# Plug-together robot car for programming lessons

**Who and why**
- Schools want a small wheeled robot car that pupils build from blocks, program and take apart again in a course of lessons.

**Volume and supply**
- 20,000 cars a year.
- We make components on our own lines and with our own tools. Powered units and blocks also go out singly as spares, so each must be a closed unit that works in other models.

**What it must do**
- Pupils assemble it and change cells by hand, without tools or solder.
- Direction and speed are two separate commands. It runs straight without calibration.
- It steers at least 40 degrees to each side while driving, and swings between those limits within half a second.
- It reaches at least 0.15 m/s on a level classroom floor, indoors and dry.
- A cell put in backwards passes no current.
- Pupils can see the controller's electronics but can't touch them by chance.

**Limits**
- With leads unplugged and wheels straight, it fits a storage tray of 175 x 90 x 105 mm (length, width, height).
- At most 300 g with cells.

**What it must fit**
- Our block system: 10 mm grid; hollow square studs 7.06 mm wide and 7 mm long; sockets 7.00 mm wide.
- Household AA cells to IEC LR6 (at most 14.5 x 50.5 mm), for the kit's 4.5 V supply.
- The controller also serves the kit's other models: eight servo ports, eight sensor ports, two motor ports, a USB mini-B socket, and expansion sockets to the Uno R3 shield pattern.

# The design

**One heading, one speed**

At the mass limit the car weighs 0.3 x 9.81 = 2.9 N, and the floor is level, so friction is the load that counts. The first choice is how the car turns. Two driven wheels with a motor each would do it, but then heading and speed are mixed. In a 90 mm tray, with 9 mm wheels, the track is at most 81 mm. If one motor runs 5% faster, the car turns 50 / 81 = 0.62 rad, or 35 degrees, in each metre. That fails "straight without calibration". Car-type steering with a linkage keeps the commands apart, but needs knuckles and rods that no other model uses.

So I swivel a whole drive unit. Both front wheels sit on one axle turned by one motor, and a servo above sets the unit's angle. The price is that there is no differential, so the tyres scrub in bends.

The gearmotor is 80 mm long. Pointing forwards, it would reach 70 mm ahead of the steering axis and make the car about 205 mm long, against 175 allowed. I fold it back under the deck. Its tail sweeps a radius of about 71 mm, and the tail support starts 97 mm from the axis, so 26 mm stays free.

For the tail, a castor would be a new unit. I lay an ordinary wheel flat under a column of two half blocks and let it slide. With about half the weight on it and a friction of 0.4, it drags with 0.6 N, which is 0.6 x 0.0185 = 0.011 N m at the axle.

**Steering torque in a 30 x 20 x 30 mm box**

The tyres touch the floor 10 mm behind the steering axis and 23.7 mm to each side, 25.7 mm from it. If they carried all the weight at a friction of 0.8, turning on the spot would need 2.9 x 0.8 x 0.0257 = 0.06 N m. An 8 x 12 mm motor gives 1.3 mN m stalled. Through 220 to 1 at 0.65 efficiency that is 0.19 N m, and I count on 0.16 behind the bridge and its fuse.

Three gear stages would need about 6 to 1 each. With a 9-tooth pinion at module 0.4, the last wheel would be 21.6 mm across, in a room 13.6 mm wide. I use four: 9 to 49, 9 to 41, 13 to 37 and 9 to 28. The module grows from 0.25 to 0.4 with the torque. The first gear is acetal; the next two and the output gear are glass-filled PA6.

The output shaft has two bearings 15 mm apart: a flanged acetal bush below, and a 2 mm steel spindle in the middle layer's floor above. The driven block's hub bears on the bush's flange, so the nose's weight bypasses the gears. A hollow potentiometer rides on the spindle's upper hexagon and reads the true output angle. A lug on the output gear stops 5 degrees beyond the 90 degrees of travel on each side.

**A gearmotor that closes in the axle's plane**

The drive motor's can is 18.6 mm long and the case 17.2 mm wide inside, so the motor can't lie across. It lies lengthwise, and a crown gear turns the drive through a right angle: 8 to 28, then twice 8 to 32, together 56 to 1. At 7,000 rpm the axle turns at 125 rpm, which on tyres of 18.5 mm radius is 0.24 m/s. The stalled output is 0.12 N m, eleven times the skid's drag.

The seam runs through the axle, both gear pins and the motor, so everything lies in half seats and each shell leaves a plain two-plate mould. The 3 mm axle runs straight in the ABS with 0.1 mm of play. Each end has a hexagon, over which a pupil pushes a wheel adapter. Two studs, 70 mm apart, hang the gearmotor from a row of four half blocks.

**Cells, current and what pupils touch**

Three LR6 cells in series give 4.5 V. Two layers of cells would add 15 mm to a 94 mm car and break the 105 mm limit, so they lie side by side, across the car, over the rear of the deck. Conical springs of 1.5 N/mm press with 4.8 N on a 49.2 mm cell and 6.8 N on one of 50.5 mm. At the cell's axis, shoulders about 6.5 mm apart stand about 0.8 mm proud of each plus contact. A plus nub, 5.5 mm wide at most, passes between them; the flat minus end, 7 mm at least, does not.

The motors draw 0.68 and 0.53 A stalled, together 1.21 A, under the box's 1.5 A. Each has its own resettable fuse. The controller stands in a well in the deck under a clear polycarbonate cover, whose four tongues snap into the deck's tabs.

The pins of the servo and sensor ports end only 1.9 mm below the cover's top, where a fingertip can touch them through the openings. So each of the 15 ports that the car leaves free wears a cap of clear silicone, pushed on in the factory once the cover is shut. Its three holes are 0.83 mm wide and grip the square pins, which measure 0.91 mm across their corners. It stands 4.1 mm above the cover, so a pupil can pull it off. A sixteenth cap, for the servo's port when that lead is out, isn't in the model yet and must be added to the kit. Caps that would lie under a shield must come off before it is plugged in; the shield then covers those pins.

Three leads plug in. The flat servo lead loops round the front, the battery lead runs along one side, and the motor lead hangs in a bight under the deck that pays out when the unit swings.

**Pieces for 20,000 cars**

At this volume the plastic pieces are injection moulded. The deck, blocks, cases and wheels are ABS, because studs with 0.06 mm of press need a plastic that shrinks little and evenly. Moulding asks for 0.5 degrees of draft on most faces, block walls of 1.5 mm and round inside corners. Blocks, deck and the servo's middle layer need four slides for their side windows, ribs and studs. Axle and spindle are headed from steel wire, and contacts are stamped from 0.3 mm steel strip and nickel-plated. Motors, potentiometer, springs, pins, screws, plugs and the O-ring tyres are bought.

**Building and opening it**

In the factory the servo is stacked from below: bush, pin, output gear, three gears, middle layer with motor, potentiometer, board, cap, and four long screws. The driven block below and a free-turning block on top are screwed on last. The gearmotor's train is laid in its lower shell and closed with four screws. Pupils plug the block row, gearmotor, adapters and wheels together, push the servo into the deck's front, add the skid and battery box, and plug in the leads. The battery lid slides 10 mm and lifts off. For service, the screws of each unit come out again.

**Against the brief**

- Hand assembly and cell change: no tool or solder is needed, since every screw is driven at the factory; the forces to plug and unplug are to be tested.
- Separate commands: met. Straight running: to be tested; it depends on the servo's centre.
- Steering of 40 degrees: met, with 45 used in driving.
- Swing: met by calculation. 80 degrees take 0.16 s at 500 degrees a second without load, and about 0.26 s against 0.06 N m.
- Speed: met by calculation, 0.22 m/s with the skid's drag; to be tested on half-used cells.
- Reversed cell: met by its sizes; the flat end stops about 0.8 mm short of the plus contact.
- Electronics visible: met. Out of reach: met at the free servo and sensor ports, where the gaps left between caps and cover are at most 0.65 mm wide at the top. Not shown at the second motor port, whose 8 x 6.6 mm opening is bare, at the 13 x 8 mm USB window, or at the gap 6 mm wide and 10 mm high that each side has behind the cover, under the battery box; each needs a cap or a fitted part that keeps fingertips out.
- Tray: met, at about 155 x 80 x 94 mm.
- Mass: 263 g estimated, of which the port caps are 15 x 0.23 = 3.4 g, to be weighed.
- Cells and 4.5 V: met; three 14.5 mm cells take 43.5 of the bay's 45.2 mm, and one of 50.5 mm leaves its spring 5.5 mm.
- Blocks: grid, stud width and sockets met. Stud length: missed by the servo's rear stud, 8 mm against 7; it must be shortened unless the buyer allows it.
- Closed spare units: met for servo, gearmotor and battery box, each in its own screwed case; the servo's use in other models hangs on that stud.
- Ports, USB and shield pattern: the cover has an opening for each, but the second motor port, USB socket and expansion sockets must still be added to the model's board; then the fitted board is to be tested.

Some weak spots stay open. The stance is narrow: I estimate that the gearmotor's tail touches the floor from about 55 degrees of steering, and that the car can tip near full right lock. Programs must therefore stay within 45 degrees, and the controller's software must enforce it, since the servo itself travels 90. The servo has no slip clutch, so a pupil who forces it while powered, with more than about twice its stall torque, can strip a gear; it needs a clutch or stronger teeth. One stud, 8 mm long, carries the whole front unit; I expect a hard lengthwise knock to unplug it, still to be tested. It plugs back in, but if normal use pulls it out, the servo needs a second rear stud.

design.py (build123d, millimetres) builds the pieces and their assembly, and ends with product, the parts list, where each made piece names the folder of its shop programs. Its other words: bodies: what moves as one, the first standing still; joins: how the copies of a body hold; joints: a tree, each at 0 in the pose drawn; holds_by: the pair that keeps a setting, or hand, or load; stops: copies that meet at the end of a range; couples: gears, screws, belts and cables; rolls: how it runs on the floor; cables: drawn only; order: each copy with the way it comes from, and how far; show: about six seconds of the product at work; along: threaded on before the wire is fixed; yearly: how many are made in a year; spec: the ratings, loads, sizes and flows of such a product; drives: what moves each axis; tolerances: datums, sizes and fits that matter, by piece. Part 1 of 3:

FILE: design.py
"""Block-built classroom robot car: a servo swivels a two-wheeled drive unit, and the tail slides on a wheel laid flat."""
import functools
import math
from collections import namedtuple

from build123d import *


CELL = 10
BLOCK = 2 * CELL
WALL = 1.5
DIVIDER = 1.2
EDGE = 0.5
DRAFT = 0.5
INSIDE_ROUND, SMALL_ROUND = 0.7, 0.5  # inside corners: half a wall, and less at ribs and where a stud's corner passes
SOCKET = 7
SOCKET_DEPTH = CELL - WALL
RIBBED_REACH = (CELL - DIVIDER) / 2
RIB, RIB_SPREAD = 1.3, 1.5
PRESS = 0.04  # interference of seats
STUD_PRESS = 0.06  # the tools hold studs and sockets to 0.015 each, as block systems do
STUD, STUD_LENGTH, STUD_HOLLOW, STUD_CORNER = SOCKET + STUD_PRESS, 7, 4.4, 0.6
STUD_TIP, STUD_EASE = 2, 5
SCREW_PILOT, SCREW_CLEAR, SCREW_SINK, SCREW_BOSS = 1.6, 2.2, 4.2, 4.4  # for 2 mm thread-forming screws
WEST, EAST, SOUTH, NORTH, DOWN, UP = (-1, 0, 0), (1, 0, 0), (0, -1, 0), (0, 1, 0), (0, 0, -1), (0, 0, 1)
SIDES = (-1, 1)
LEAD_IN, SMALL_LEAD_IN = 0.3, 0.15  # at the mouths of seats; the small one in the thin hubs of pinions

# ---- Moulded gears: 20 degree involutes with round roots, greased; sizes of the teeth in modules
Stage = namedtuple("Stage", "module pinion wheel pinion_shift wheel_shift")
PINION_ADDENDUM, WHEEL_ADDENDUM, DEDENDUM, ROOT_ROUND, BACKLASH = 0.95, 1, 1.2, 0.4, 0.15  # the wheels are thinned for backlash
GEAR_GAP, GEAR_PLAY = 0.1, 0.06  # with all play taken up every spur stage keeps a contact ratio of about 1.1
FINE_PRESS = 0.02  # on the servo's spindle and pin; the gear tools hold their bores to 0.01
GATE_DIMPLE, GATE_SINK, GATE_R = 2, 0.6, 3.3  # a pin gate is sunk below its face by more than its vestige of 0.5
FIRST_GATE_R, FIRST_GATE_SINK, GATE_GROOVE = 2.2, 0.3, (1.6, 0.4)  # the thin first gear has a shallow dimple, and a groove over it, wide and deep

# ---- Layout, measured from the deck's front face and the gearmotor's underside
DECK_Z = 5 * CELL
STEER_X = -2 * CELL
STEER_ANGLE, STEER_TRAVEL, STEER_DRIVING = 23, 90, 45
IDLER_ANGLE, WHEEL_ANGLE = 19, 45
AXLE_X, AXLE_Z = CELL, CELL
ROW_Z = 2 * CELL
SERVO_Z, IDLER_Z = 36, 7 * CELL
COLUMN_X = 10 * CELL
SKID_AT = (COLUMN_X - CELL / 2, -CELL / 2)

# ---- Deck and controller, from the deck's underside
DECK_COLUMNS, DECK_ROWS, STEP_COLUMN = 11, 8, 7
DECK_LENGTH, DECK_HALF, STEP_X = DECK_COLUMNS * CELL, DECK_ROWS * CELL / 2, STEP_COLUMN * CELL
DECK_POCKETS_X, DECK_POCKETS_Y = (10, 40, 70, 100), (-30, -10, 10, 30)
DECK_GATE, DECK_GATE_POCKET = (STEP_X + CELL, -CELL), 3.5  # on a crossing of the step's ribs, under a pocket of the battery tray
TAB_TOP, TAB_CORNER, TAB_FRONT, TAB_PLAY = 16, 2, 26, 0.1
TABS = ((0, 15.5), (45.5, 60.5))
LATCH_X, LATCH_WIDTH, LATCH_Z = (5.5, 54), 7, (12.3, 14.8)
TONGUE, TONGUE_WIDTH, TONGUE_SLIT, BARB = 1.3, 6, 0.8, 0.65
COVER_LENGTH, COVER_ROOF_END, COVER_TOP, COVER_EDGE = 64, 61.5, 26, 1
COVER_FRONT_RIBS, COVER_SIDE_RIBS = (-21, -10.5, 0, 10.5, 21), (22, 25)
USB_WINDOW, USB_SILL, USB_LINTEL = (32.5, 45.5), 13, 21
BOARD_X, BOARD_HALF, BOARD_Z, BOARD_THICK = (2, 62), 35, 14, 1.6
BOARD_TOP = BOARD_Z + BOARD_THICK
BOARD_SCREWS = ((14.5, -16), (14.5, 14), (47, -5), (47, 17))
BOARD_RIBS = (-18, 0, 18)
BOARD_RESTS = ((30, -32), (58, -32), (58, 32))
PIN_PITCH = 2.54  # pin headers and expansion sockets
PORT_Y = 28
SERVO_PORTS = [(12 + k * PIN_PITCH, -PORT_Y) for k in range(6)] + [(12 + k * PIN_PITCH, PORT_Y) for k in range(2)]
SENSOR_PORTS = [(44 + k * PIN_PITCH, y) for y in (PORT_Y, -19) for k in range(4)]
# Expansion sockets to the Arduino Uno R3 shield pattern, with both rows ending in line
SHIELD_END, SHIELD_ROWS, SHIELD_DIGITAL_GAP, SHIELD_ANALOG_GAP = (7.5, 23.7), 48.26, 4.06, 5.08
EXPANSION = [(SHIELD_END[0] + across, SHIELD_END[1] - back - (pins - 1) * PIN_PITCH, pins) for across, back, pins in (  # x, y of the first pin, pins
    (0, 7 * PIN_PITCH + SHIELD_DIGITAL_GAP, 10), (0, 0, 8), (SHIELD_ROWS, 5 * PIN_PITCH + SHIELD_ANALOG_GAP, 8), (SHIELD_ROWS, 0, 6))]
COLLAR, COLLAR_DEPTH = 1.1, 2  # round the cover's openings
MOTOR_PORTS = ((24, 30), (34, 30))
POWER_PORT = (51.5, -29.5)
USB_AT = (39.5, -36)
KEYS_AT, KEY_OFFSET, KEY, KEY_GAP, RESET_AT, RESET_KEY = (33, 13), 5.6, 6.6, 0.4, (46, 7.5), 5
KEY_PLACES = [(KEYS_AT[0] + dx * KEY_OFFSET, KEYS_AT[1] + dy * KEY_OFFSET) for dx, dy in ((-1, 0), (0, 1), (1, 0), (0, -1))]
KEY_FIELD = KEY_OFFSET * math.sqrt(2) + KEY
MAT_THICK, MAT_MARGIN, MAT_PEG, KEY_SWITCH_HEIGHT = 1.2, 3.6, 2, 7

# ---- Plugs: two poles at 2.5 mm, and the 2.54 mm servo plug
POLE_PITCH, PIN = 2.5, 0.64
HEADER, HEADER_MOUTH, HEADER_FLOOR = (7.4, 5.8, 7), (6, 4.4), 2
PLUG, PLUG_KEY = (6.6, 4.6, 19.4), (1.6, 0.65, 10.5)
HEADER_TAIL, HEADER_KNEE, PIN_HOLE = 3, 2, 1
SERVO_PLUG_LENGTH, PIN_LENGTH = 14, 6
PORT_CAP, PORT_CAP_BORE = (2.3, 7.6, 12), PIN * math.sqrt(2) - 2 * PRESS  # its round holes grip the corners of the square pins

# ---- Battery box for three IEC LR6 cells, from the middle of its underside
BOX_X = 86.5
BOX_HALF_X, BOX_HALF_Y, TRAY_HEIGHT, BOX_HEIGHT, TRAY_DRAFT = 24.5, 38.5, 15, 20, 1
TRAY_INSET, LID_SEAM, SEAM, LID_CHAMFER = 0.15, -20.5, 0.1, 0.25
BAY_HALF_X, BAY_HALF_Y = 22.6, 36.6  # inside, at the floor
BAY = (-20.8, 35.8)  # faces that carry the contacts
CELL_PITCH, CELL_Z, CELL_LENGTH, CELL_D = 15.1, 8.85, 50.3, 14.3
BOX_STUDS = [(x - BOX_X, side * y) for x, y in ((75, 25), (105, 15)) for side in SIDES]
BOX_SCREWS, BOX_SCREW_SEAT, BOX_BOSS = ((-18.3, -25.5), (18.3, -25.5)), 6, 6.4
EAR_X, EAR_WIDTH, EAR_Z, EAR_PLAY = 12.3, 10, 12.8, 0.15  # the lid's two ears in the far end
NIB_WIDTH, NIB_Z, NIB_END, LID_SLIDE = 5.2, 14, 38.1, 10
LID_TONGUE, LID_BARB_Y, LID_BARB, LID_RAMPS = (4.4, 1.2), -27.6, 0.6, (45, 25)  # width and thickness; the ramps open and shut it
GRIP_MARKS = ((-16.5, 12), (-14.5, 8), (-12.5, 4))
SWITCH_BOARD, SWITCH_BOARD_Z = (-22, 22, -36.2, -22.8), 7.4
SWITCH_BOARD_TOP = SWITCH_BOARD_Z + BOARD_THICK
SWITCH_AT, SWITCH_BODY, SWITCH_TRAVEL, SWITCH_LEVER = (-10, -32.5), (10, 4, 4), 3, 1.5
KNOB, KNOB_TOP, KNOB_PLAY = 5.2, 22, 0.4
KNOB_STEM, KNOB_FLANGE = 3.8, (12, 7.6, 1.2)
LAMP_AT, LAMP = (4.5, -31.5), (5, 2, 7)
OUTLET_AT = (-11.3, -28.6, SWITCH_BOARD_Z - HEADER[1] / 2)
CELL_PADS = ((11, -25), (-19.5, -33))  # plus and minus wires
STRIP, CONTACT_BAR, CONTACT_TONGUE, END_HALF = 0.3, (11.2, 14), 7.6, 5.5  # contacts
LINK_HALF = (CELL_PITCH + CONTACT_TONGUE) / 2
TAG_X, TAG_Z, TAG_HOLE, TAG_NOTCH = 4.2, 12.6, 1, 3
# Shoulders beside a plus contact pass an LR6 cell's nub (5.5 at most across, 1 at least high), and stop its minus flat (7 at least across)
SHOULDER, NUB_GAP, HOLDER_HALF, PLUS_HOLDER_TOP, MINUS_HOLDER_TOP = 1.15, 6.4, 5.6, 11, 5.5
SPRING_WIRE, SPRING_ENDS, SPRING_FREE = 0.6, (8, 5), 10  # 1.5 N/mm: 4.8 N on a cell of 49.2, 6.8 N on one of 50.5
SPRING_FITTED = BAY[1] - BAY[0] - 2 * STRIP - CELL_LENGTH
POLE_MARK, POLE_MARK_DEPTH, POLE_MARK_FROM_END = (5, 1), 0.3, 10
CELL_WIRE, WIRE_GROOVE, GROOVE_RIB, GROOVE_TOP, WIRE_DUCT = 0.9, 1, 1.1, 3.8, (3.3, 9.5)
GROOVE_PINCHES, GROOVE_PINCH = (-14, 6, 26), 0.2

# ---- Servo, from its axis at the underside
SERVO_FRONT, SERVO_REAR, SERVO_HALF = -10, 20, 10
SERVO_SEAMS, SERVO_HEIGHT = (12, 23), 30
SERVO_WALL, SERVO_FLOOR = 1.2, 1.5
SIDE_POCKET, FRONT_POCKET, SERVO_RIM, FRONT_RIM = 2, 1.4, 1.6, 2.6
SERVO_ROOM = (SERVO_FRONT + FRONT_POCKET + SERVO_WALL, SERVO_REAR - SERVO_WALL, SERVO_HALF - SIDE_POCKET - SERVO_WALL)
SERVO_STUD_Z, REAR_STUD_LENGTH = DECK_Z + CELL / 2 - SERVO_Z, 8
REAR_STUD_TIP = 1  # a short tip, so that both pairs of ribs in the deck's socket grip this stud
SERVO_RIB_Z = (15.2, 16.5)
CABLE_NOTCH, RIM_NOTCH = (5.5, 10), (-6, -1.5)
SERVO_SCREWS = [(x, side * 5.5) for x in (-6.2, 17.8) for side in SIDES]
CASE_PILOT, CASE_CLEAR, CASE_SINK, CASE_BOSS, CASE_SLEEVE, CASE_SEAT = 1.35, 2, 3.5, 3.6, 4.2, 28.5  # for 1.7 mm screws
# From the motor to the output, 220 to 1; the teeth grow with the torque
SERVO_STAGES = (Stage(0.25, 9, 49, 0.4, -0.4), Stage(0.3, 9, 41, 0.35, -0.35), Stage(0.3, 13, 37, 0.35, -0.35), Stage(0.4, 9, 28, 0.4, -0.14))
SERVO_RATIOS = [stage.wheel / stage.pinion for stage in SERVO_STAGES]
FIRST_CENTRES, PIN_X = (stage.module * (stage.pinion + stage.wheel) / 2 for stage in SERVO_STAGES[:2])
SERVO_MOTOR_X = PIN_X + FIRST_CENTRES
FIRST_GEAR, SECOND_GEAR, THIRD_GEAR = (11.3, 13, 14.1), (8.1, 11.4, 12.8), (2.9, 8.2, 11.2)  # pinion's end, shoulder, wheel's back
OUTPUT_WHEEL, OUTPUT_CORES, OUTPUT_CORE, OUTPUT_CORE_DEPTH = (3, 8), 6, 1.5, 3.5
OUTPUT_GATE_ANGLE = 120  # in driving the gate stays clear of the third gear, and the weld line opposite it out of mesh
SERVO_PINION_Z, PINION_FLOOR = (11.6, 14.9), 0.8
SERVO_PINION_LIMITS = (-0.04, 0.02)  # gauge limits of its bore, which stays tight when the PA6 is damp and warm; it is conditioned before it is pressed on
SERVO_PIN, SERVO_PIN_LENGTH, SERVO_PIN_Z, PIN_PLAY, PIN_BOSS = 1, 16, 0.9, 0.02, 3.2
PLATE_Z, GEAR_WELL, PINION_WELL, LIP_Z, LIP_PLAY = (14.3, 17.8), 13.2, 4.2, 11, 0.03  # the middle layer's floor
THRUST_RADII, THRUST_HALF_ANGLE = (1.4, 2.6), 100  # over the second gear
SERVO_MOTOR, SERVO_MOTOR_Z, SERVO_MOTOR_SHAFT = 8, (15.2, 27.2), 0.8
SPINDLE, SPINDLE_Z, SPINDLE_HEX, SPINDLE_HEX_LENGTH = 2, (2.4, 19.4), 1.7, 2.6
POT, POT_ACROSS, POT_Z, POT_ROTOR, POT_FLOAT = 10, 9, (16.3, 20.3), 4, (0.1, 0.3)  # its rotor floats across and along the spindle
POT_PINS = [(3.6, k * 2) for k in (-1, 0, 1)]
SERVO_BOARD, SERVO_BOARD_Z, SERVO_BOARD_THICK = (-4, 10.3, 6.4), 21, 0.8
LEAD_PADS, SERVO_MOTOR_PADS = [(-2.4, k * 2) for k in (-1, 0, 1)], [(9.1, 4.4), (9.1, 2.2)]
SHAFT, SHAFT_FLATS, SHAFT_END, SHAFT_COLLAR, SHAFT_FLOAT = 5, 3.8, -4.6, 8, 0.15
BUSH, BUSH_FLANGE, BUSH_Z, BUSH_PLAY = 7.4, 10, (-1, SERVO_FLOOR), 0.12
LUG_RADII, LUG_HALF_ANGLE, STOP_MARGIN = (4.2, 6.3), 12, 5
DRIVEN_HUB, DRIVEN_RIB = 7.6, 5.2
IDLER_HUB, IDLER_TUBE, IDLER_GAP = 12, 7.4, 0.2
SPIGOT, SPIGOT_HEIGHT, SPIGOT_PLAY, WASHER, WASHER_THICK = 4.2, 3.5, 0.2, 5, 0.3
GROMMET, GROMMET_NOSE = (5, 4.6), 2.4
CORE_D, WIRE_D = 1.2, 1.5
LEAD_PINCH = 0.2  # the gearmotor's shells squeeze its lead's insulation

# ---- Gearmotor, from the middle of the axle
CASE_X, CASE_HALF, CASE_WALL, CASE_CHAMFER = (-20, 60), 10, 1.4, 0.15
CASE_ROOM = CASE_HALF - CASE_WALL
REAR_GROOVE = (1.6, 2.5)
CASE_STUDS = ((-15, -5), (55, -5))
CASE_SCREWS = [(x, side * 6.4) for x in (-16.4, 54.9) for side in SIDES]
CASE_PEGS, PEG = ((26.5, 6.6), (-8, -6.6)), 2
DRIVE_SCREW_SEAT = -8.2
DRIVE_STAGE, CROWN_TEETH = Stage(0.5, 8, 32, 0.4, -0.4), 28
DRIVE_RATIO, CROWN_RATIO = DRIVE_STAGE.wheel / DRIVE_STAGE.pinion, CROWN_TEETH / DRIVE_STAGE.pinion
MIDDLE_X = DRIVE_STAGE.module * (DRIVE_STAGE.pinion + DRIVE_STAGE.wheel) / 2
CROWN_X = 2 * MIDDLE_X
DRIVE_PIN, DRIVE_PIN_LENGTH, GEAR_HALF, GEAR_HUB, END_PLAY = 1.5, 16, 6, 3.6, 0.15
CROWN_D, CROWN_RADII, CROWN_DISC, CROWN_TIP, CROWN_PINION_END = 16, (6.8, 7.9), (-4.3, -2.8), -1.75, 1.6
MIDDLE_WHEEL, AXLE_WHEEL, WHEEL_RECESS, AXLE_HUB, BEARING_FACE = (-1.2, 1.4), (1.8, 5.8), 11.4, 6, 7.6
MIDDLE_HUB_END = GATE_SINK - GEAR_HALF  # it carries the gate, and stands clear of the shells
MOTOR_X, MOTOR_D, MOTOR_FLATS, MOTOR_BOSS, MOTOR_SHAFT = (32, 50.6), 15.5, 12, 4.7, 1.5  # size 030 can motor
MOTOR_TAG_Y, MOTOR_CRADLES, DRIVE_PINION_X = 2.8, (36, 47), (26, 30)
AXLE, AXLE_HALF, AXLE_HEX, AXLE_HEX_LENGTH, AXLE_PLAY = 3, 17.5, 2.6, 7.3, 0.1
AXLE_SEAT, AXLE_COLLAR, AXLE_COLLAR_Y = 3.2, 4.6, (6.4, 7.4)

# ---- Wheels
ADAPTER_Y, WHEEL_Y = CASE_HALF + 0.2, 20
ADAPTER_HUB, ADAPTER_PLATE, ADAPTER_CORNER = 6.4, 19, 1.5
ADAPTER_PLAY, ADAPTER_RIB, ADAPTER_RIB_LENGTH, ADAPTER_RAMP = 0.05, 0.6, 2, 10  # over the axle's flats, and the round ribs that grip them
ADAPTER_PRESS = 0.07  # the ribs still grip the thinnest headed axle
WHEEL_D, WHEEL_WIDTH, WHEEL_SHOULDER, WHEEL_LIP = 35.5, 9, 3, 1.3
TYRE_BORE, TYRE_CORD, GROOVE_Z, GROOVE_WIDTH, GROOVE_EDGE = 31, 3, 5.3, 3.1, 0.6
TYRE_R = TYRE_BORE / 2 + TYRE_CORD
TYRE_FREE, TYRE_SEAT = 29, 31.1  # the ring's bore as sold, and the groove that stretches it
DISH_R, DISH_DEPTH, DISH_PIP = (7, 8.6), 0.7, (2.4, 0.25)
WHEEL_FLOOR, WHEEL_ROOM, WHEEL_MOUTH, WHEEL_STEP = 1.9, 14.3, 15.3, 7.5
SKID_Z = CELL - WHEEL_WIDTH


# ==== Features that many pieces share

def lean(depth, angle=DRAFT):
    return abs(depth) * math.tan(math.radians(angle))


def level(x, y, z0, z1):
    return Plane((x, y, z0), x_dir=EAST, z_dir=UP if z1 > z0 else DOWN)


def pad(x0, x1, y0, y1, z0, z1, mode=Mode.ADD, taper=DRAFT, r=0):
    """A rectangle drawn at z0 and extruded to z1; draft narrows it on the way."""
    with BuildSketch(level((x0 + x1) / 2, (y0 + y1) / 2, z0, z1)) as outline:
        if r:
            RectangleRounded(abs(x1 - x0), abs(y1 - y0), r)
        else:
            Rectangle(abs(x1 - x0), abs(y1 - y0))
    return extrude(outline.sketch, abs(z1 - z0), taper=taper, mode=mode)


def pocket(x0, x1, y0, y1, z0, z1, taper=0, r=0):
    return pad(x0, x1, y0, y1, z0, z1, Mode.SUBTRACT, taper, r)


def below_mouth(room, mouth):
    """The edges of a room that become inside corners."""
    return [edge for edge in room.edges() if abs(edge.center().Z - mouth) > 0.01]


def rounded_pocket(x0, x1, y0, y1, mouth, floor, r=INSIDE_ROUND, taper=DRAFT):
    """A drafted pocket with round inside corners."""
    with BuildPart() as room:
        pad(x0, x1, y0, y1, mouth, floor, taper=taper)
        fillet(below_mouth(room, mouth), r)
    add(room.part, mode=Mode.SUBTRACT)


def post(x, y, d, z0, z1, mode=Mode.ADD, taper=DRAFT):
    """A circle drawn at z0 and extruded to z1."""
    with BuildSketch(level(x, y, z0, z1)) as outline:
        Circle(d / 2)
    return extrude(outline.sketch, abs(z1 - z0), taper=taper, mode=mode)


def hole(x, y, d, z0, z1, taper=0):
    return post(x, y, d, z0, z1, Mode.SUBTRACT, taper)


def lead_in(x, y, d, mouth, inward, size=LEAD_IN):
    """A chamfer at the mouth of a bore; inward is 1 or -1 along z."""
    hole(x, y, d + 2 * size, mouth, mouth + inward * size, 45)


def hexagon(flats, z0, z1, mode=Mode.ADD):
    with BuildSketch(level(0, 0, z0, z1)) as outline:
        RegularPolygon(flats / 2, 6, major_radius=False)
    extrude(outline.sketch, abs(z1 - z0), mode=mode)


def hexagon_end(flats, shoulder, end):
    """A shaft's hexagon, with a cone at its tip."""
    tip = end - math.copysign(LEAD_IN, end - shoulder)
    hexagon(flats, shoulder, tip)
    post(0, 0, flats - 0.1, tip, end, taper=30)


def prism(plane, corners, length, mode=Mode.ADD):
    """A polygon on the plane, extruded to both sides."""
    with BuildSketch(plane) as outline:
        Polygon(*corners, align=None)
    return extrude(outline.sketch, length / 2, both=True, mode=mode)


def rounded_box(x0, x1, y0, y1, z0, z1):
    with BuildPart() as box:
        pad(x0, x1, y0, y1, z0, z1, taper=0)
        fillet(box.edges(), EDGE)
    return box.part


def facing(at, way):
    return Plane(at, x_dir=EAST if way[2] else Vector(UP).cross(Vector(way)), z_dir=way)


@functools.cache
def stud_shape(length, tip):
    """A hollow square stud with an eased tip."""
    with BuildPart() as peg:
        with BuildSketch():
            RectangleRounded(STUD, STUD, STUD_CORNER)
        extrude(amount=length - tip, taper=DRAFT)
        extrude(peg.faces().sort_by(Axis.Z)[-1], tip, taper=STUD_EASE * STUD_TIP / tip)
        rounded_pocket(-STUD_HOLLOW / 2, STUD_HOLLOW / 2, -STUD_HOLLOW / 2, STUD_HOLLOW / 2, length, 0, SMALL_ROUND)
    return peg.part


def stud(at, way, length=STUD_LENGTH, tip=STUD_TIP):
    add(facing(at, way).location * stud_shape(length, tip))


def reaches(ribbed):
    """How far a cell's room reaches to each side: to a ribbed divider, or to a plain wall."""
    return [sign * (RIBBED_REACH if side in ribbed else SOCKET / 2) for sign, side in zip(SIDES * 2, (WEST, EAST, SOUTH, NORTH))]


@functools.cache
def grip_rib(floor, mouth, reach):
    """One rib on the +x side of a socket; draft brings it to size at the mouth."""
    grow = lean(mouth - floor)
    with BuildPart() as rib:
        pad(SOCKET / 2 - grow, reach, -RIB / 2 - grow, RIB / 2 + grow, floor, mouth)
    return rib.part


def socket_ribs(x, y, ribbed, floor, mouth, reach=CELL / 2 - 0.2):
    """Two ribs on each ribbed side, which press a stud against the opposite one."""
    return [Pos(x, y) * Rot(0, 0, math.degrees(math.atan2(dy, dx))) * Pos(0, side * RIB_SPREAD) * grip_rib(floor, mouth, reach) for dx, dy, _ in ribbed for side in SIDES]


@functools.cache
def socket_room(ribbed, depth, way):
    """The room of one socket, from its mouth at z = 0 to its floor. Its corners are round, but for those at the window on the side way, where a stud comes in."""
    with BuildPart() as room:
        pad(*reaches(ribbed), 0, depth)
        fillet([edge for edge in below_mouth(room, 0) if not way or edge.center().dot(Vector(way)) < SOCKET / 2 - EDGE], SMALL_ROUND)
        add(socket_ribs(0, 0, ribbed, depth, 0), mode=Mode.SUBTRACT)
    return room.part


@functools.cache
def window_room(ribbed):
    """The way for a stud through a cell's side wall, with round nubs on the ribbed sides."""
    x0, x1, y0, y1 = reaches(ribbed)
    with BuildPart() as room:
        with BuildSketch():
            with Locations(((x0 + x1) / 2, (y0 + y1) / 2)):
                Rectangle(x1 - x0, y1 - y0)
            for dx, dy, _ in ribbed:
                with Locations([(dx * CELL / 2 + dy * s, dy * CELL / 2 + dx * s) for s in (-RIB_SPREAD, RIB_SPREAD)]):
                    RectangleRounded(CELL - SOCKET, RIB, EDGE, rotation=90 * dy, mode=Mode.SUBTRACT)
        extrude(amount=-WALL - 0.15)
    return room.part


def socket(x, y, mouth, depth, ribbed, way):
    return Pos(x, y, mouth) * socket_room(tuple(ribbed), depth, way)


def window(centre, way, ribbed):
    face = facing(Vector(centre) + Vector(way) * CELL / 2, way)
    seen = [(round(face.x_dir.dot(Vector(side))), round(face.y_dir.dot(Vector(side))), 0) for side in ribbed]
    return face.location * window_room(tuple(side for side in seen if any(side)))


def tooth_half_angle(module, teeth, shift, r, thinned=0):
    """Half the angle of a 20 degree involute tooth at radius r."""
    pressure, pitch_r = math.radians(20), module * teeth / 2
    thick = module * (math.pi / 2 + 2 * shift * math.tan(pressure) - thinned)
    there = math.acos(min(1, pitch_r * math.cos(pressure) / r))
    return thick / (2 * pitch_r) + math.tan(pressure) - pressure - math.tan(there) + there


@functools.cache
def toothed(module, teeth, shift, addendum, thinned):
    """A spur gear's outline, with a tooth on the x axis."""
    pitch_r, step = module * teeth / 2, 2 * math.pi / teeth
    root, tip = pitch_r + module * (shift - DEDENDUM), pitch_r + module * (shift + addendum)
    foot = root + module * ROOT_ROUND
    start = max(foot, pitch_r * math.cos(math.radians(20)))
    flank = [(r, tooth_half_angle(module, teeth, shift, r, thinned)) for r in (start, start + 0.4 * (tip - start), tip)]
    edges = []
    for k in range(teeth):
        def spot(r, angle):
            return Vector(r, 0).rotate(Axis.Z, math.degrees(k * step + angle))
        for side in SIDES:
            edges.append(Edge.make_three_point_arc(*(spot(r, side * half) for r, half in flank)))
            if start > foot:
                edges.append(Edge.make_line(spot(foot, side * flank[0][1]), spot(start, side * flank[0][1])))
        edges.append(Edge.make_line(spot(tip, -flank[2][1]), spot(tip, flank[2][1])))
        edges.append(Edge.make_three_point_arc(spot(foot, flank[0][1]), spot(root, step / 2), spot(foot, step - flank[0][1])))
    return Face(Wire(edges))


def teeth(outline, z0, z1):
    extrude(Pos(0, 0, z0) * outline, z1 - z0, dir=UP)


def pinion_of(stage):
    return toothed(stage.module, stage.pinion, stage.pinion_shift, PINION_ADDENDUM, 0)


def wheel_of(stage):
    return toothed(stage.module, stage.wheel, stage.wheel_shift, WHEEL_ADDENDUM, BACKLASH)


def gate_dimple(x, y, face, inward, d=GATE_DIMPLE, depth=GATE_SINK):
    hole(x, y, d, face, face + inward * depth, 20)


def motor_pinion(stage, heights, bore):
    """Its bore is blind: it is pressed on until the shaft's tip meets the floor."""
    end, mouth = heights
    with BuildPart() as pinion:
        teeth(pinion_of(stage), end, mouth)
        hole(0, 0, bore, mouth, end + PINION_FLOOR)
        lead_in(0, 0, bore, mouth, -1, SMALL_LEAD_IN)
    return pinion.part


# ==== Blocks

# The four cells of a block: x and y side, and the face that its window is in.
BLOCK_CELLS = ((1, -1, SOUTH), (1, 1, EAST), (-1, 1, NORTH), (-1, -1, WEST))


@functools.cache
def block_body(open_on_top):
    """Two by two cells and one stud; the cells named open upward, the others downward."""
    sockets, windows = [], []
    for sx, sy, way in BLOCK_CELLS:
        x, y, ribbed = sx * CELL / 2, sy * CELL / 2, ((-sx, 0, 0), (0, -sy, 0))
        mouth, depth = (CELL, -SOCKET_DEPTH) if way in open_on_top else (0, SOCKET_DEPTH)
        sockets.append(socket(x, y, mouth, depth, ribbed, way))
        windows.append(window((x, y, CELL / 2), way, ribbed))
    with BuildPart() as body:
        add(rounded_box(-CELL, CELL, -CELL, CELL, 0, CELL))
        stud((-CELL, CELL / 2, CELL / 2), WEST)
        add(sockets, mode=Mode.SUBTRACT)
        add(windows, mode=Mode.SUBTRACT)
    return body.part


def make_aqua_block():
    with BuildPart() as block:
        add(block_body((EAST, WEST)))
    return block.part


def make_blue_block():
    with BuildPart() as block:
        add(block_body((EAST, WEST)))
        stud((CELL, -CELL / 2, CELL / 2), EAST)
    return block.part


DRIVEN_Z = ROW_Z - SERVO_Z
DRIVEN_SEAT = SHAFT_END - DRIVEN_Z - DIVIDER
DRIVEN_TOP = BUSH_Z[0] - DRIVEN_Z  # the car's nose stands on this hub, by the bush's flange
IDLER_TOP = CELL + IDLER_Z - SERVO_Z - SERVO_HEIGHT - IDLER_GAP
IDLER_SEAT = IDLER_TOP + IDLER_GAP - SPIGOT_HEIGHT + GEAR_GAP


def double_d(d, flats, z0, z1, mode=Mode.ADD):
    with BuildSketch(level(0, 0, z0, z1)) as outline:
        Circle(d / 2)
        Rectangle(d, flats, mode=Mode.INTERSECT)
    extrude(outline.sketch, abs(z1 - z0), mode=mode)


def make_driven_block():
    with BuildPart() as block:
        add(block_body(()))
        post(0, 0, DRIVEN_HUB, CELL, DRIVEN_TOP)
        pad(-DRIVEN_RIB, DRIVEN_RIB, -RIB / 2, RIB / 2, CELL, DRIVEN_TOP)
        pad(-RIB / 2, RIB / 2, -DRIVEN_RIB, DRIVEN_RIB, CELL, DRIVEN_TOP)
        # Seat for the output shaft's flats, and the central screw
        double_d(SHAFT - PRESS, SHAFT_FLATS - PRESS, DRIVEN_TOP, SHAFT_END - DRIVEN_Z, Mode.SUBTRACT)
        hole(0, 0, SCREW_BOSS, 0, DRIVEN_SEAT, DRAFT)
        hole(0, 0, SCREW_CLEAR, DRIVEN_SEAT, DRIVEN_TOP)
    return block.part


def make_idler_block():
    with BuildPart() as block:
        add(block_body(()))
        post(0, 0, IDLER_HUB, CELL, IDLER_TOP)
        # The hub is cored to a rim and a bearing tube
        hole(0, 0, IDLER_HUB - 2 * DIVIDER, IDLER_TOP, CELL + 1)
        post(0, 0, IDLER_TUBE, CELL + 1, IDLER_TOP, taper=0)
        hole(0, 0, WASHER + 0.4, 0, IDLER_SEAT, DRAFT)
        hole(0, 0, SPIGOT + SPIGOT_PLAY, IDLER_SEAT, IDLER_TOP, DRAFT)
    return block.part


# ==== Deck and controller

STEP_DEPTH = CELL - DIVIDER / 2


def deck_rooms():
    """Sockets round the underside and round the top of the step, and the windows into them."""
    sockets, windows = [], []
    for upper in (False, True):
        first = STEP_COLUMN if upper else 0
        for column in range(first, DECK_COLUMNS):
            for row in range(DECK_ROWS):
                outer = {WEST: column == first, EAST: column == DECK_COLUMNS - 1, SOUTH: row == 0, NORTH: row == DECK_ROWS - 1}
                if not any(outer.values()):
                    continue
                x, y, in_step = (column + 0.5) * CELL, (row + 0.5) * CELL - DECK_HALF, column >= STEP_COLUMN
                ribbed = [side for side, out in outer.items() if not out and (side, column) != (WEST, STEP_COLUMN)]
                depth = STEP_DEPTH if in_step else SOCKET_DEPTH
                way = WEST if column == 0 else next((side for side in (SOUTH, NORTH, EAST) if outer[side]), None)
                sockets.append(socket(x, y, BLOCK, -depth, ribbed, way) if upper else socket(x, y, 0, depth, ribbed, way))
                if way:
                    web = [DOWN if upper else UP] if in_step else []
                    windows.append(window((x, y, CELL * (1.5 if upper else 0.5)), way, ribbed + web))
    return sockets, windows


def tab_gap(plane, start, end, length, round_ends):
    """Takes the rim away between two tabs and rounds their corners."""
    with BuildSketch(plane) as gap:
        Polygon((start, CELL), (end, CELL), (end, TAB_TOP + 1), (start, TAB_TOP + 1), align=None)
        for x, side in round_ends:
            with Locations((x + side * TAB_CORNER / 2, TAB_TOP - TAB_CORNER / 2)):
                Rectangle(TAB_CORNER, TAB_CORNER)
            with Locations((x + side * TAB_CORNER, TAB_TOP - TAB_CORNER)):
                Circle(TAB_CORNER, mode=Mode.SUBTRACT)
    extrude(gap.sketch, length / 2, both=True, mode=Mode.SUBTRACT)


DECK_WELL = (WALL, STEP_X, WALL - DECK_HALF - lean(CELL), DECK_HALF - WALL + lean(CELL))


def make_deck():
    with BuildPart() as deck:
        add(rounded_box(0, DECK_LENGTH, -DECK_HALF, DECK_HALF, 0, BLOCK))
        # Well for the controller; what stays of its rim are four latch tabs
        rounded_pocket(*DECK_WELL, BLOCK, CELL)
        pocket(0, TABS[1][1], -DECK_HALF, DECK_HALF, BLOCK, TAB_TOP)
        for side in SIDES:
            pocket(TABS[1][1], STEP_X, side * (DECK_HALF - WALL - 2 * EDGE), side * DECK_HALF, BLOCK, CELL)
        tab_gap(Plane.XZ, TABS[0][1], TABS[1][0], 2 * DECK_HALF, [(TABS[0][1], -1)])
        tab_gap(Plane.YZ, -TAB_FRONT, TAB_FRONT, 4 * WALL, [(-TAB_FRONT, -1), (TAB_FRONT, 1)])
        for x in LATCH_X:
            pocket(x - LATCH_WIDTH / 2, x + LATCH_WIDTH / 2, -DECK_HALF, DECK_HALF, *LATCH_Z)
        for y in BOARD_RIBS:
            pad(WALL + EDGE, BOARD_X[0] + 3, y - RIB / 2, y + RIB / 2, CELL, BOARD_Z)
        # Ribbed underside and step
        for y0, y1 in zip(DECK_POCKETS_Y, DECK_POCKETS_Y[1:]):
            across = (y0 + DIVIDER / 2, y1 - DIVIDER / 2)
            for x0, x1 in zip(DECK_POCKETS_X, DECK_POCKETS_X[1:]):
                in_step = x0 >= STEP_X
                rounded_pocket(x0 + (WALL if in_step else DIVIDER / 2), x1 - DIVIDER / 2, *across, 0, STEP_DEPTH if in_step else SOCKET_DEPTH)
            rounded_pocket(STEP_X + CELL + DIVIDER / 2, DECK_LENGTH - CELL - DIVIDER / 2, *across, BLOCK, BLOCK - STEP_DEPTH)
        # Bosses and rests for the board
        for x, y in BOARD_SCREWS:
            post(x, y, SCREW_BOSS, SOCKET_DEPTH - 1, BOARD_Z)
            hole(x, y, SCREW_PILOT, BOARD_Z, SOCKET_DEPTH + 0.3)
        for x, y in BOARD_RESTS:
            post(x, y, 2.4, CELL, BOARD_Z)
        for rooms in deck_rooms():
            add(rooms, mode=Mode.SUBTRACT)
    return deck.part


def header_openings():
    """x0, x1, y0, y1 of the openings over the board's pin ports and expansion sockets."""
    margin, half = 1.8, 1.5 * PIN_PITCH + EDGE
    banks = (SERVO_PORTS[:6], SERVO_PORTS[6:], SENSOR_PORTS[:4], SENSOR_PORTS[4:])
    openings = [(bank[0][0] - margin, bank[-1][0] + margin, bank[0][1] - half, bank[0][1] + half) for bank in banks]
    for (x, y, _), (_, last, pins) in (EXPANSION[:2], EXPANSION[2:]):
        openings.append((x - 1.5, x + 1.5, y - 1.5, last + (pins - 1) * PIN_PITCH + 1.5))
    return openings


def plug_openings():
    """The same over its motor ports and its power port."""
    openings = [(x - 4, x + 4, y - 3.3, y + 3.3) for x, y in MOTOR_PORTS]
    return openings + [(POWER_PORT[0] - 3.3, POWER_PORT[0] + 3.3, POWER_PORT[1] - 4, POWER_PORT[1] + 4)]


def key_field(margin, z):
    """The diamond of four keys and the round reset key beside it."""
    with BuildSketch(Plane.XY.offset(z)) as field:
        with Locations(KEYS_AT):
            RectangleRounded(KEY_FIELD + 2 * margin, KEY_FIELD + 2 * margin, EDGE + margin, rotation=45)
        with Locations(RESET_AT):
            Circle(RESET_KEY / 2 + margin)
    return field.sketch


ROOF = COVER_TOP - WALL
MAT_PEGS = [(KEYS_AT[0] + side * 6.6, KEYS_AT[1] + side * 6.6) for side in SIDES]
TONGUE_Y = DECK_HALF - WALL - 0.15
USB_CHEEK_Y = BOARD_HALF + 0.3
USB_BAY = ((*USB_WINDOW, -DECK_HALF, -USB_CHEEK_Y - WALL, USB_LINTEL, COVER_TOP), (*USB_WINDOW, -DECK_HALF, -BOARD_HALF, USB_SILL, USB_LINTEL))


def make_controller_cover():
    play = TAB_PLAY
    with BuildPart() as cover:
        pad(0, COVER_LENGTH, -DECK_HALF, DECK_HALF, CELL, COVER_TOP)
        fillet(cover.edges().filter_by_position(Axis.Z, CELL + 1, COVER_TOP).filter_by_position(Axis.X, -1, COVER_LENGTH - 1), COVER_EDGE)
        rounded_pocket(WALL, COVER_LENGTH + 5, WALL - DECK_HALF, DECK_HALF - WALL, CELL, ROOF, SMALL_ROUND)
        pocket(COVER_ROOF_END, COVER_LENGTH + 5, WALL - DECK_HALF, DECK_HALF - WALL, CELL, ROOF, DRAFT)
        inner = DECK_HALF - WALL - lean(ROOF - CELL)
        pocket(COVER_ROOF_END, COVER_LENGTH, -inner, inner, ROOF, COVER_TOP)
        # Cut-outs for the deck's tabs; behind each a barbed tongue that springs from the roof
        for x0, x1 in TABS:
            pocket(x0 - play, x1 + play, -DECK_HALF, DECK_HALF, CELL, TAB_TOP + play)
        for side in SIDES:
            for x in LATCH_X:
                x0, x1, top = x - TONGUE_WIDTH / 2, x + TONGUE_WIDTH / 2, LATCH_Z[1] - 0.05
                pocket(x0 - TONGUE_SLIT, x1 + TONGUE_SLIT, side * (TONGUE_Y - EDGE), side * DECK_HALF, CELL, ROOF)
                pad(x0, x1, side * (TONGUE_Y - TONGUE - 0.2), side * TONGUE_Y, ROOF, LATCH_Z[0] - 1)
                back, nose = side * (TONGUE_Y - EDGE), side * (DECK_HALF - WALL + BARB)
                prism(Plane.YZ.offset(x), [(back, LATCH_Z[0] - 0.6), (nose, top - 0.6), (nose, top), (back, top)], TONGUE_WIDTH - 1)
            for x in COVER_SIDE_RIBS:
                pad(x - 0.75, x + 0.75, side * USB_CHEEK_Y, side * (DECK_HALF - 1), ROOF, CELL + 1)
        for y in COVER_FRONT_RIBS:
            pad(1, BOARD_X[0] + 2, y - 0.7, y + 0.7, ROOF, TAB_TOP + play)
        # Bay for a USB mini-B plug
        x0, x1 = USB_WINDOW
        pad(x0 - WALL, x1 - play, 1 - DECK_HALF, -USB_CHEEK_Y, ROOF, USB_SILL - WALL)
        pad(x1 - 1, x1 + WALL, 1 - DECK_HALF, -USB_CHEEK_Y, ROOF, TAB_TOP + play)
        for opening in USB_BAY:
            pocket(*opening)
        pocket(x0, x1, -USB_CHEEK_Y - WALL, -BOARD_HALF, CELL, USB_SILL)
        for x0, x1, y0, y1 in header_openings():
            pad(x0 - COLLAR, x1 + COLLAR, y0 - COLLAR, y1 + COLLAR, ROOF, ROOF - COLLAR_DEPTH, taper=0, r=EDGE)
        for opening in header_openings() + plug_openings():
            pocket(*opening, COVER_TOP, ROOF - COLLAR_DEPTH, -DRAFT, EDGE)
        extrude(key_field(KEY_GAP, ROOF), WALL, mode=Mode.SUBTRACT)
        for x, y in MAT_PEGS:
            post(x, y, MAT_PEG, ROOF, ROOF - 2, taper=0)
    return cover.part


def make_key_mat():
    under = ROOF - MAT_THICK
    with BuildPart() as mat:
        extrude(key_field(MAT_MARGIN, under), MAT_THICK)
        with BuildSketch(Plane.XY.offset(ROOF)):
            with Locations(KEY_PLACES):
                RectangleRounded(KEY, KEY, EDGE, rotation=45)
            with Locations(RESET_AT):
                Circle(RESET_KEY / 2)
        extrude(amount=WALL + 0.2)
        for x, y in KEY_PLACES + [RESET_AT]:
            post(x, y, 2.5, under, BOARD_TOP + KEY_SWITCH_HEIGHT + 0.35, taper=0)
        for x, y in MAT_PEGS:
            hole(x, y, MAT_PEG - 2 * PRESS, under, ROOF)
    return mat.part


def make_port_cap():
    """A soft cap over the pins of a free port; it stands proud of the controller cover, so that a pupil can pull it off."""
    x, y, high = PORT_CAP
    with BuildPart() as cap:
        pad(-x / 2, x / 2, -y / 2, y / 2, PIN_PITCH, PIN_PITCH + high, taper=0, r=EDGE)
        for k in (-1, 0, 1):
            hole(0, k * PIN_PITCH, PORT_CAP_BORE, PIN_PITCH, PIN_PITCH + PIN_LENGTH + LEAD_IN)
            lead_in(0, k * PIN_PITCH, PORT_CAP_BORE, PIN_PITCH, 1, SMALL_LEAD_IN)
    return cap.part


def circuit_board(x0, x1, y0, y1, thick, corner, holes):
    """A bare board with its underside on z = 0; holes are (diameter, places)."""
    with BuildPart() as board:
        with BuildSketch():
            with Locations(((x0 + x1) / 2, (y0 + y1) / 2)):
                RectangleRounded(x1 - x0, y1 - y0, corner)
            for d, places in holes:
                with Locations(*places):
                    Circle(d / 2, mode=Mode.SUBTRACT)
        extrude(amount=thick)
    return board.part


def pair(x, y, along, pitch=POLE_PITCH):
    return [(x + side * along[0] * pitch / 2, y + side * along[1] * pitch / 2) for side in SIDES]


def make_controller_board():
    pins = [(x, y + k * PIN_PITCH) for x, y in SERVO_PORTS + SENSOR_PORTS for k in (-1, 0, 1)] + pair(*MOTOR_PORTS[0], EAST) + pair(*POWER_PORT, NORTH)
    return circuit_board(*BOARD_X, -BOARD_HALF, BOARD_HALF, BOARD_THICK, 2, [(SCREW_CLEAR, BOARD_SCREWS), (PIN_HOLE, pins)])


# ==== Battery box

LID_CEILING = BOX_HEIGHT - WALL
OUTLET_WINDOW = [(OUTLET_AT[0] - half, OUTLET_AT[0] + half, -BOX_HALF_Y, 0.3 - BAY_HALF_Y, OUTLET_AT[2] - PLUG[1] / 2 - 0.3, top)
                 for half, top in ((PLUG[0] / 2 + 0.3, OUTLET_AT[2] + PLUG[1] / 2 + 0.2), (PLUG_KEY[0], SWITCH_BOARD_Z + 0.3))]
EAR_Y = BOX_HALF_Y - WALL
EAR_NOTCHES = [(side * EAR_X - EAR_WIDTH / 2 - EAR_PLAY, side * EAR_X + EAR_WIDTH / 2 + EAR_PLAY, EAR_Y - 0.05, BOX_HALF_Y, EAR_Z - EAR_PLAY, TRAY_HEIGHT) for side in SIDES]
EAR_SLOTS = [(side * EAR_X - NIB_WIDTH / 2 - EAR_PLAY, side * EAR_X + NIB_WIDTH / 2 + EAR_PLAY, EAR_Y - EDGE, BOX_HALF_Y, NIB_Z - 0.05, TRAY_HEIGHT + EAR_PLAY) for side in SIDES]
# Each cell's x, and the way along y that its plus end points
CELLS = ((-CELL_PITCH, -1), (0, 1), (CELL_PITCH, -1))
GROOVE_X = WIRE_GROOVE - BAY_HALF_X


def opening_up(x0, x1, y0, y1, top):
    """A room that has these sizes at the tray's floor and widens upward."""
    grow = lean(top - WALL)
    pocket(min(x0, x1) - grow, max(x0, x1) + grow, min(y0, y1) - grow, max(y0, y1) + grow, top, WALL, DRAFT)


def contact_holder(x, face, way, top):
    """Two shoulders on an end wall, where its foot is left square, with a slot that wedges a contact's tongue."""
    opening_up(x - CONTACT_TONGUE / 2, x + CONTACT_TONGUE / 2, face, face + way * SHOULDER, top)
    for side in SIDES:
        pad(x + side * NUB_GAP / 2, x + side * HOLDER_HALF, face - way * EDGE, face + way * SHOULDER, WALL, top)
    opening_up(x - CONTACT_TONGUE / 2, x + CONTACT_TONGUE / 2, face, face + way * (STRIP - PRESS), top)


def make_battery_tray():
    half_x, half_y = BOX_HALF_X - TRAY_INSET, BOX_HALF_Y - TRAY_INSET
    with BuildPart() as tray:
        pad(-half_x, half_x, -half_y, half_y, TRAY_HEIGHT, 0, taper=TRAY_DRAFT, r=1)
        fillet(tray.edges().group_by(Axis.Z)[0], EDGE)
        # Switch bay and cell bay
        grow = lean(TRAY_HEIGHT - WALL)
        for y0, y1 in ((-BAY_HALF_Y, BAY[0] - WALL), BAY):
            rounded_pocket(-BAY_HALF_X - grow, BAY_HALF_X + grow, y0 - grow, y1 + grow, TRAY_HEIGHT, WALL)
        for side in SIDES:
            pad(side * CELL_PITCH / 2 - RIB / 2, side * CELL_PITCH / 2 + RIB / 2, BAY[0] + 6, BAY[1] - 6, WALL, 4.4, taper=0)
        # Holders, tall at each plus contact so that a reversed cell can't reach it, and a sunk mark at each pole
        for x, points in CELLS:
            for face, way in zip(BAY, (1, -1)):
                plus, y = way != points, face + way * POLE_MARK_FROM_END
                contact_holder(x, face, way, PLUS_HOLDER_TOP if plus else MINUS_HOLDER_TOP)
                for wide, long in (POLE_MARK, POLE_MARK[::-1])[:1 + plus]:
                    pocket(x - wide / 2, x + wide / 2, y - long / 2, y + long / 2, WALL, WALL - POLE_MARK_DEPTH)
        # The minus wire comes down a duct, and is pinched in a groove under the outer cell as far as the switch bay; the plus wire has a notch
        pad(GROOVE_X, GROOVE_X + GROOVE_RIB, BAY[0] - EDGE, BAY[1] + EDGE, WALL, GROOVE_TOP, taper=0)
        pad(GROOVE_X, GROOVE_X + RIB, BAY[1] - WIRE_DUCT[0], BAY[1] + EDGE, WALL, WIRE_DUCT[1])
        for y in GROOVE_PINCHES:
            pad(GROOVE_X - GROOVE_PINCH, GROOVE_X + EDGE, y - RIB / 2, y + RIB / 2, WALL, GROOVE_TOP, taper=0)
        opening_up(-BAY_HALF_X, GROOVE_X + EDGE, BAY[0] - WALL - EDGE, BAY[0] + EDGE, TRAY_HEIGHT)
        x = CELL_PITCH - TAG_X
        pocket(x - TAG_NOTCH / 2, x + TAG_NOTCH / 2, BAY[0] - WALL - EDGE, BAY[0] + EDGE, TRAY_HEIGHT, PLUS_HOLDER_TOP, DRAFT)
        for x, y in BOX_SCREWS:
            post(x, y, BOX_BOSS, WALL, SWITCH_BOARD_Z)
            pad(x - 2, x + 2, y, BAY[0] - WALL / 2, WALL, SWITCH_BOARD_Z)
            hole(x, y, SCREW_SINK, 0, BOX_SCREW_SEAT, DRAFT)
            hole(x, y, SCREW_CLEAR, BOX_SCREW_SEAT, SWITCH_BOARD_Z)
        for opening in (*OUTLET_WINDOW, *EAR_NOTCHES):
            pocket(*opening)
        # Nibs that the lid's ears slide onto
        for side in SIDES:
            prism(Plane.YZ.offset(side * EAR_X), [(EAR_Y - EDGE, NIB_Z), (NIB_END - EDGE, NIB_Z), (NIB_END, NIB_Z + LEAD_IN), (NIB_END, TRAY_HEIGHT), (EAR_Y - EDGE, TRAY_HEIGHT)], NIB_WIDTH)
        for x, y in BOX_STUDS:
            stud((x, y, 0), DOWN)
        # Pocket over the vestige of the deck's gate
        gate_dimple(DECK_GATE[0] - BOX_X, DECK_GATE[1], 0, 1, DECK_GATE_POCKET)
    return tray.part


def box_top(y0, y1):
    """The part of the battery box's top that lies between y0 and y1."""
    with BuildPart() as top:
        pad(-BOX_HALF_X, BOX_HALF_X, -BOX_HALF_Y, BOX_HALF_Y, TRAY_HEIGHT, BOX_HEIGHT, taper=TRAY_DRAFT, r=1)
        fillet(top.edges().group_by(Axis.Z)[-1], EDGE)
        chamfer(top.edges().group_by(Axis.Z)[0], LID_CHAMFER)
        rounded_pocket(WALL - BOX_HALF_X, BOX_HALF_X - WALL, WALL - BOX_HALF_Y, BOX_HALF_Y - WALL, TRAY_HEIGHT, LID_CEILING, taper=TRAY_DRAFT)
        pad(-BOX_HALF_X - 1, BOX_HALF_X + 1, y0, y1, 0, BOX_HEIGHT + 1, Mode.INTERSECT, taper=0)
    return top.part


def lid_barb():
    """y, z of the barb on the lid's tongue: foot, crest, crest and tip."""
    back, front = (math.tan(math.radians(angle)) for angle in LID_RAMPS)
    crest, high, drop = LID_BARB_Y - LID_BARB / back, LID_CEILING + LID_BARB, LID_BARB + LEAD_IN
    return [(LID_BARB_Y, LID_CEILING), (crest, high), (crest - LEAD_IN, high), (crest - LEAD_IN - drop / front, high - drop)]

def make_battery_lid():
    """It slides shut toward the switch cover: two ears pass onto the tray's nibs, and a tongue snaps under the cover."""
    edge, (width, thick) = LID_SEAM + SEAM, LID_TONGUE
    with BuildPart() as lid:
        add(box_top(edge, BOX_HALF_Y + 1))
        for y, length in GRIP_MARKS:
            pad(-length / 2, length / 2, y - EDGE, y + EDGE, BOX_HEIGHT, BOX_HEIGHT + 0.3, taper=0, r=0.4)
        for side in SIDES:
            pad(side * EAR_X - EAR_WIDTH / 2, side * EAR_X + EAR_WIDTH / 2, EAR_Y + 0.05, BOX_HALF_Y - 0.05, TRAY_HEIGHT + LID_CHAMFER, EAR_Z)
        fillet(lid.edges().group_by(Axis.Z)[0].filter_by(Axis.Y), 2 * EDGE)
        for slot in EAR_SLOTS:
            pocket(*slot)
        # Ribs over the cells, guides and the tongue
        for x, _ in CELLS:
            pad(x - RIB / 2, x + RIB / 2, BAY[0] + 12, BAY[1] - 8, LID_CEILING, CELL_Z + CELL_D / 2 + 0.2, taper=0)
        for side in SIDES:
            pad(side * (BAY_HALF_X - RIB), side * BAY_HALF_X, BAY[0] + 5, BAY[0] + 13, LID_CEILING, TRAY_HEIGHT - 1.2)
            pad(side * (BAY_HALF_X - EDGE), side * (BOX_HALF_X - 1), BAY[0] + 5, BAY[0] + 13, LID_CEILING, TRAY_HEIGHT)
        barb, under = lid_barb(), LID_CEILING - thick
        prism(Plane.YZ, [(edge + 3 * WALL, LID_CEILING), *barb, (barb[-1][0], under), (edge + WALL, under)], width)
    return lid.part


def make_switch_cover():
    x, y = SWITCH_AT
    with BuildPart() as cover:
        add(box_top(-BOX_HALF_Y - 1, LID_SEAM - SEAM))
        long, wide = (KNOB + SWITCH_TRAVEL) / 2 + KNOB_PLAY, KNOB / 2 + KNOB_PLAY
        pocket(x - long, x + long, y - wide, y + wide, BOX_HEIGHT, LID_CEILING, r=EDGE)
        x, y = LAMP_AT
        pocket(x - LAMP[0] / 2 - 0.2, x + LAMP[0] / 2 + 0.2, y - LAMP[1] / 2 - 0.2, y + LAMP[1] / 2 + 0.2, BOX_HEIGHT, LID_CEILING, r=EDGE)
        # Recess for the lid's barb, and bosses that clamp the switch board
        foot, crest, _, tip = lid_barb()
        prism(Plane.YZ, [foot, crest, (tip[0] + LEAD_IN, crest[1]), (tip[0], LID_CEILING)], LID_TONGUE[0] + 2 * EAR_PLAY, Mode.SUBTRACT)
        for x, y in BOX_SCREWS:
            post(x, y, SCREW_BOSS, LID_CEILING, SWITCH_BOARD_TOP)
            hole(x, y, SCREW_PILOT, SWITCH_BOARD_TOP, LID_CEILING - 1, DRAFT)
    return cover.part


SWITCH_TOP = SWITCH_BOARD_TOP + SWITCH_BODY[2]
LEVER_TOP = SWITCH_TOP + 4
KNOB_UNDER = LID_CEILING - 0.25


def make_switch_knob():
    with BuildPart() as knob:
        pad(-KNOB / 2, KNOB / 2, -KNOB / 2, KNOB / 2, KNOB_UNDER, KNOB_TOP, taper=3, r=0.8)
        fillet(knob.edges().group_by(Axis.Z)[-1], EDGE)
        # Flange that keeps it under the cover, and a cored stem that grips the switch's lever
        long, wide, thick = KNOB_FLANGE
        pad(-long / 2, long / 2, -wide / 2, wide / 2, KNOB_UNDER, KNOB_UNDER - thick, r=EDGE)
        pad(-KNOB_STEM / 2, KNOB_STEM / 2, -KNOB_STEM / 2, KNOB_STEM / 2, KNOB_UNDER - thick, LEVER_TOP - 3)
        hole(0, 0, SWITCH_LEVER - 0.2, LEVER_TOP, KNOB_TOP - WALL, 1)
        half = (SWITCH_LEVER - PRESS) / 2
        pocket(-half, half, -half, half, LEVER_TOP - 3, LEVER_TOP)
    return knob.part


OUTLET_PINS = pair(OUTLET_AT[0], OUTLET_AT[1] + HEADER_KNEE, EAST)


def make_switch_board():
    return circuit_board(*SWITCH_BOARD, BOARD_THICK, 1, [(SCREW_CLEAR, BOX_SCREWS), (PIN_HOLE, OUTLET_PINS + pair(*LAMP_AT, EAST, PIN_PITCH))])


def mirrored(half):
    return half + [(-x, y) for x, y in reversed(half)]


# A contact lies flat on z = 0 with y up the box: a bar, and a tongue down from it for each cell. Its top edge stays below the tray's rim.
LINK_OUTLINE = mirrored([(LINK_HALF - CONTACT_TONGUE, CONTACT_BAR[0]), (LINK_HALF - CONTACT_TONGUE, WALL), (LINK_HALF, WALL), (LINK_HALF, CONTACT_BAR[1])])
END_OUTLINE = mirrored([(CONTACT_TONGUE / 2, WALL), (CONTACT_TONGUE / 2, CONTACT_BAR[0]), (END_HALF, CONTACT_BAR[0]), (END_HALF, CONTACT_BAR[1])])


def contact(outline):
    with BuildSketch() as blank:
        Polygon(*outline, align=None)
        fillet(blank.vertices(), EDGE)
    extrude(blank.sketch, STRIP)


def make_link_contact():
    with BuildPart() as link:
        contact(LINK_OUTLINE)
    return link.part


def make_end_contact():
    with BuildPart() as end:
        contact(END_OUTLINE)
        for side in SIDES:
            hole(side * TAG_X, TAG_Z, TAG_HOLE, 0, STRIP)
    return end.part


# ==== Servo

def servo_layer(z0, z1, rows):
    """One layer of the ribbed case; rows are the heights of its pockets."""
    add(rounded_box(SERVO_FRONT, SERVO_REAR, -SERVO_HALF, SERVO_HALF, 0, SERVO_HEIGHT))
    pad(SERVO_FRONT - 1, SERVO_REAR + 1, -SERVO_HALF - 1, SERVO_HALF + 1, z0, z1, Mode.INTERSECT, taper=0)
    columns = ((SERVO_FRONT + FRONT_RIM, -RIB / 2), (RIB / 2, CELL - RIB / 2), (CELL + RIB / 2, SERVO_REAR - SERVO_RIM))
    for low, high in rows:
        for side in SIDES:
            for x0, x1 in columns:
                pocket(x0, x1, side * SERVO_HALF, side * (SERVO_HALF - SIDE_POCKET), low, high)
            pocket(SERVO_FRONT, SERVO_FRONT + FRONT_POCKET, side * RIB / 2, side * (SERVO_HALF - SERVO_RIM), low, high)


def front_notch(y0, y1, z0, z1):
    pocket(SERVO_FRONT, SERVO_FRONT + FRONT_POCKET, y0, y1, z0, z1)


def servo_room(mouth, floor, boss):
    """The room inside a layer, with a screw boss in each corner."""
    x0, x1, half = SERVO_ROOM
    rounded_pocket(x0, x1, -half, half, mouth, floor, SERVO_WALL / 2)
    for x, y in SERVO_SCREWS:
        post(x, y, boss, floor, mouth)


def sector(radii, start, end, z0, z1):
    with BuildSketch(Plane.XZ.rotated((0, 0, start))) as section:
        Polygon((radii[0], z0), (radii[1], z0), (radii[1], z1), (radii[0], z1), align=None)
    revolve(section.sketch, Axis.Z, end - start)


def make_servo_gear_cover():
    with BuildPart() as cover:
        servo_layer(0, SERVO_SEAMS[0], [(SERVO_RIM, SERVO_SEAMS[0])])
        front_notch(-SERVO_HALF, SERVO_HALF, *CABLE_NOTCH)
        front_notch(*RIM_NOTCH, 0, SERVO_RIM)
        # Gear room with the pin's boss, the bush's seat and the end stop
        servo_room(SERVO_SEAMS[0], SERVO_FLOOR, CASE_BOSS)
        free, boss_top = STEER_TRAVEL + STOP_MARGIN + LUG_HALF_ANGLE, THIRD_GEAR[0] - GEAR_GAP
        post(PIN_X, 0, PIN_BOSS, SERVO_FLOOR, boss_top, taper=0)
        sector(LUG_RADII, free - 180, 180 - free, SERVO_FLOOR, boss_top)
        hole(PIN_X, 0, SERVO_PIN - FINE_PRESS / 2, boss_top, SERVO_PIN_Z)
        lead_in(PIN_X, 0, SERVO_PIN - FINE_PRESS / 2, boss_top, -1, SMALL_LEAD_IN)
        hole(0, 0, BUSH - PRESS, 0, SERVO_FLOOR)
        for x, y in SERVO_SCREWS:
            hole(x, y, CASE_PILOT, SERVO_SEAMS[0], 5.5)
    return cover.part


REAR_LIP = (SERVO_MOTOR_X + PINION_WELL / 2 + LEAD_IN, SERVO_ROOM[1] - LIP_PLAY)
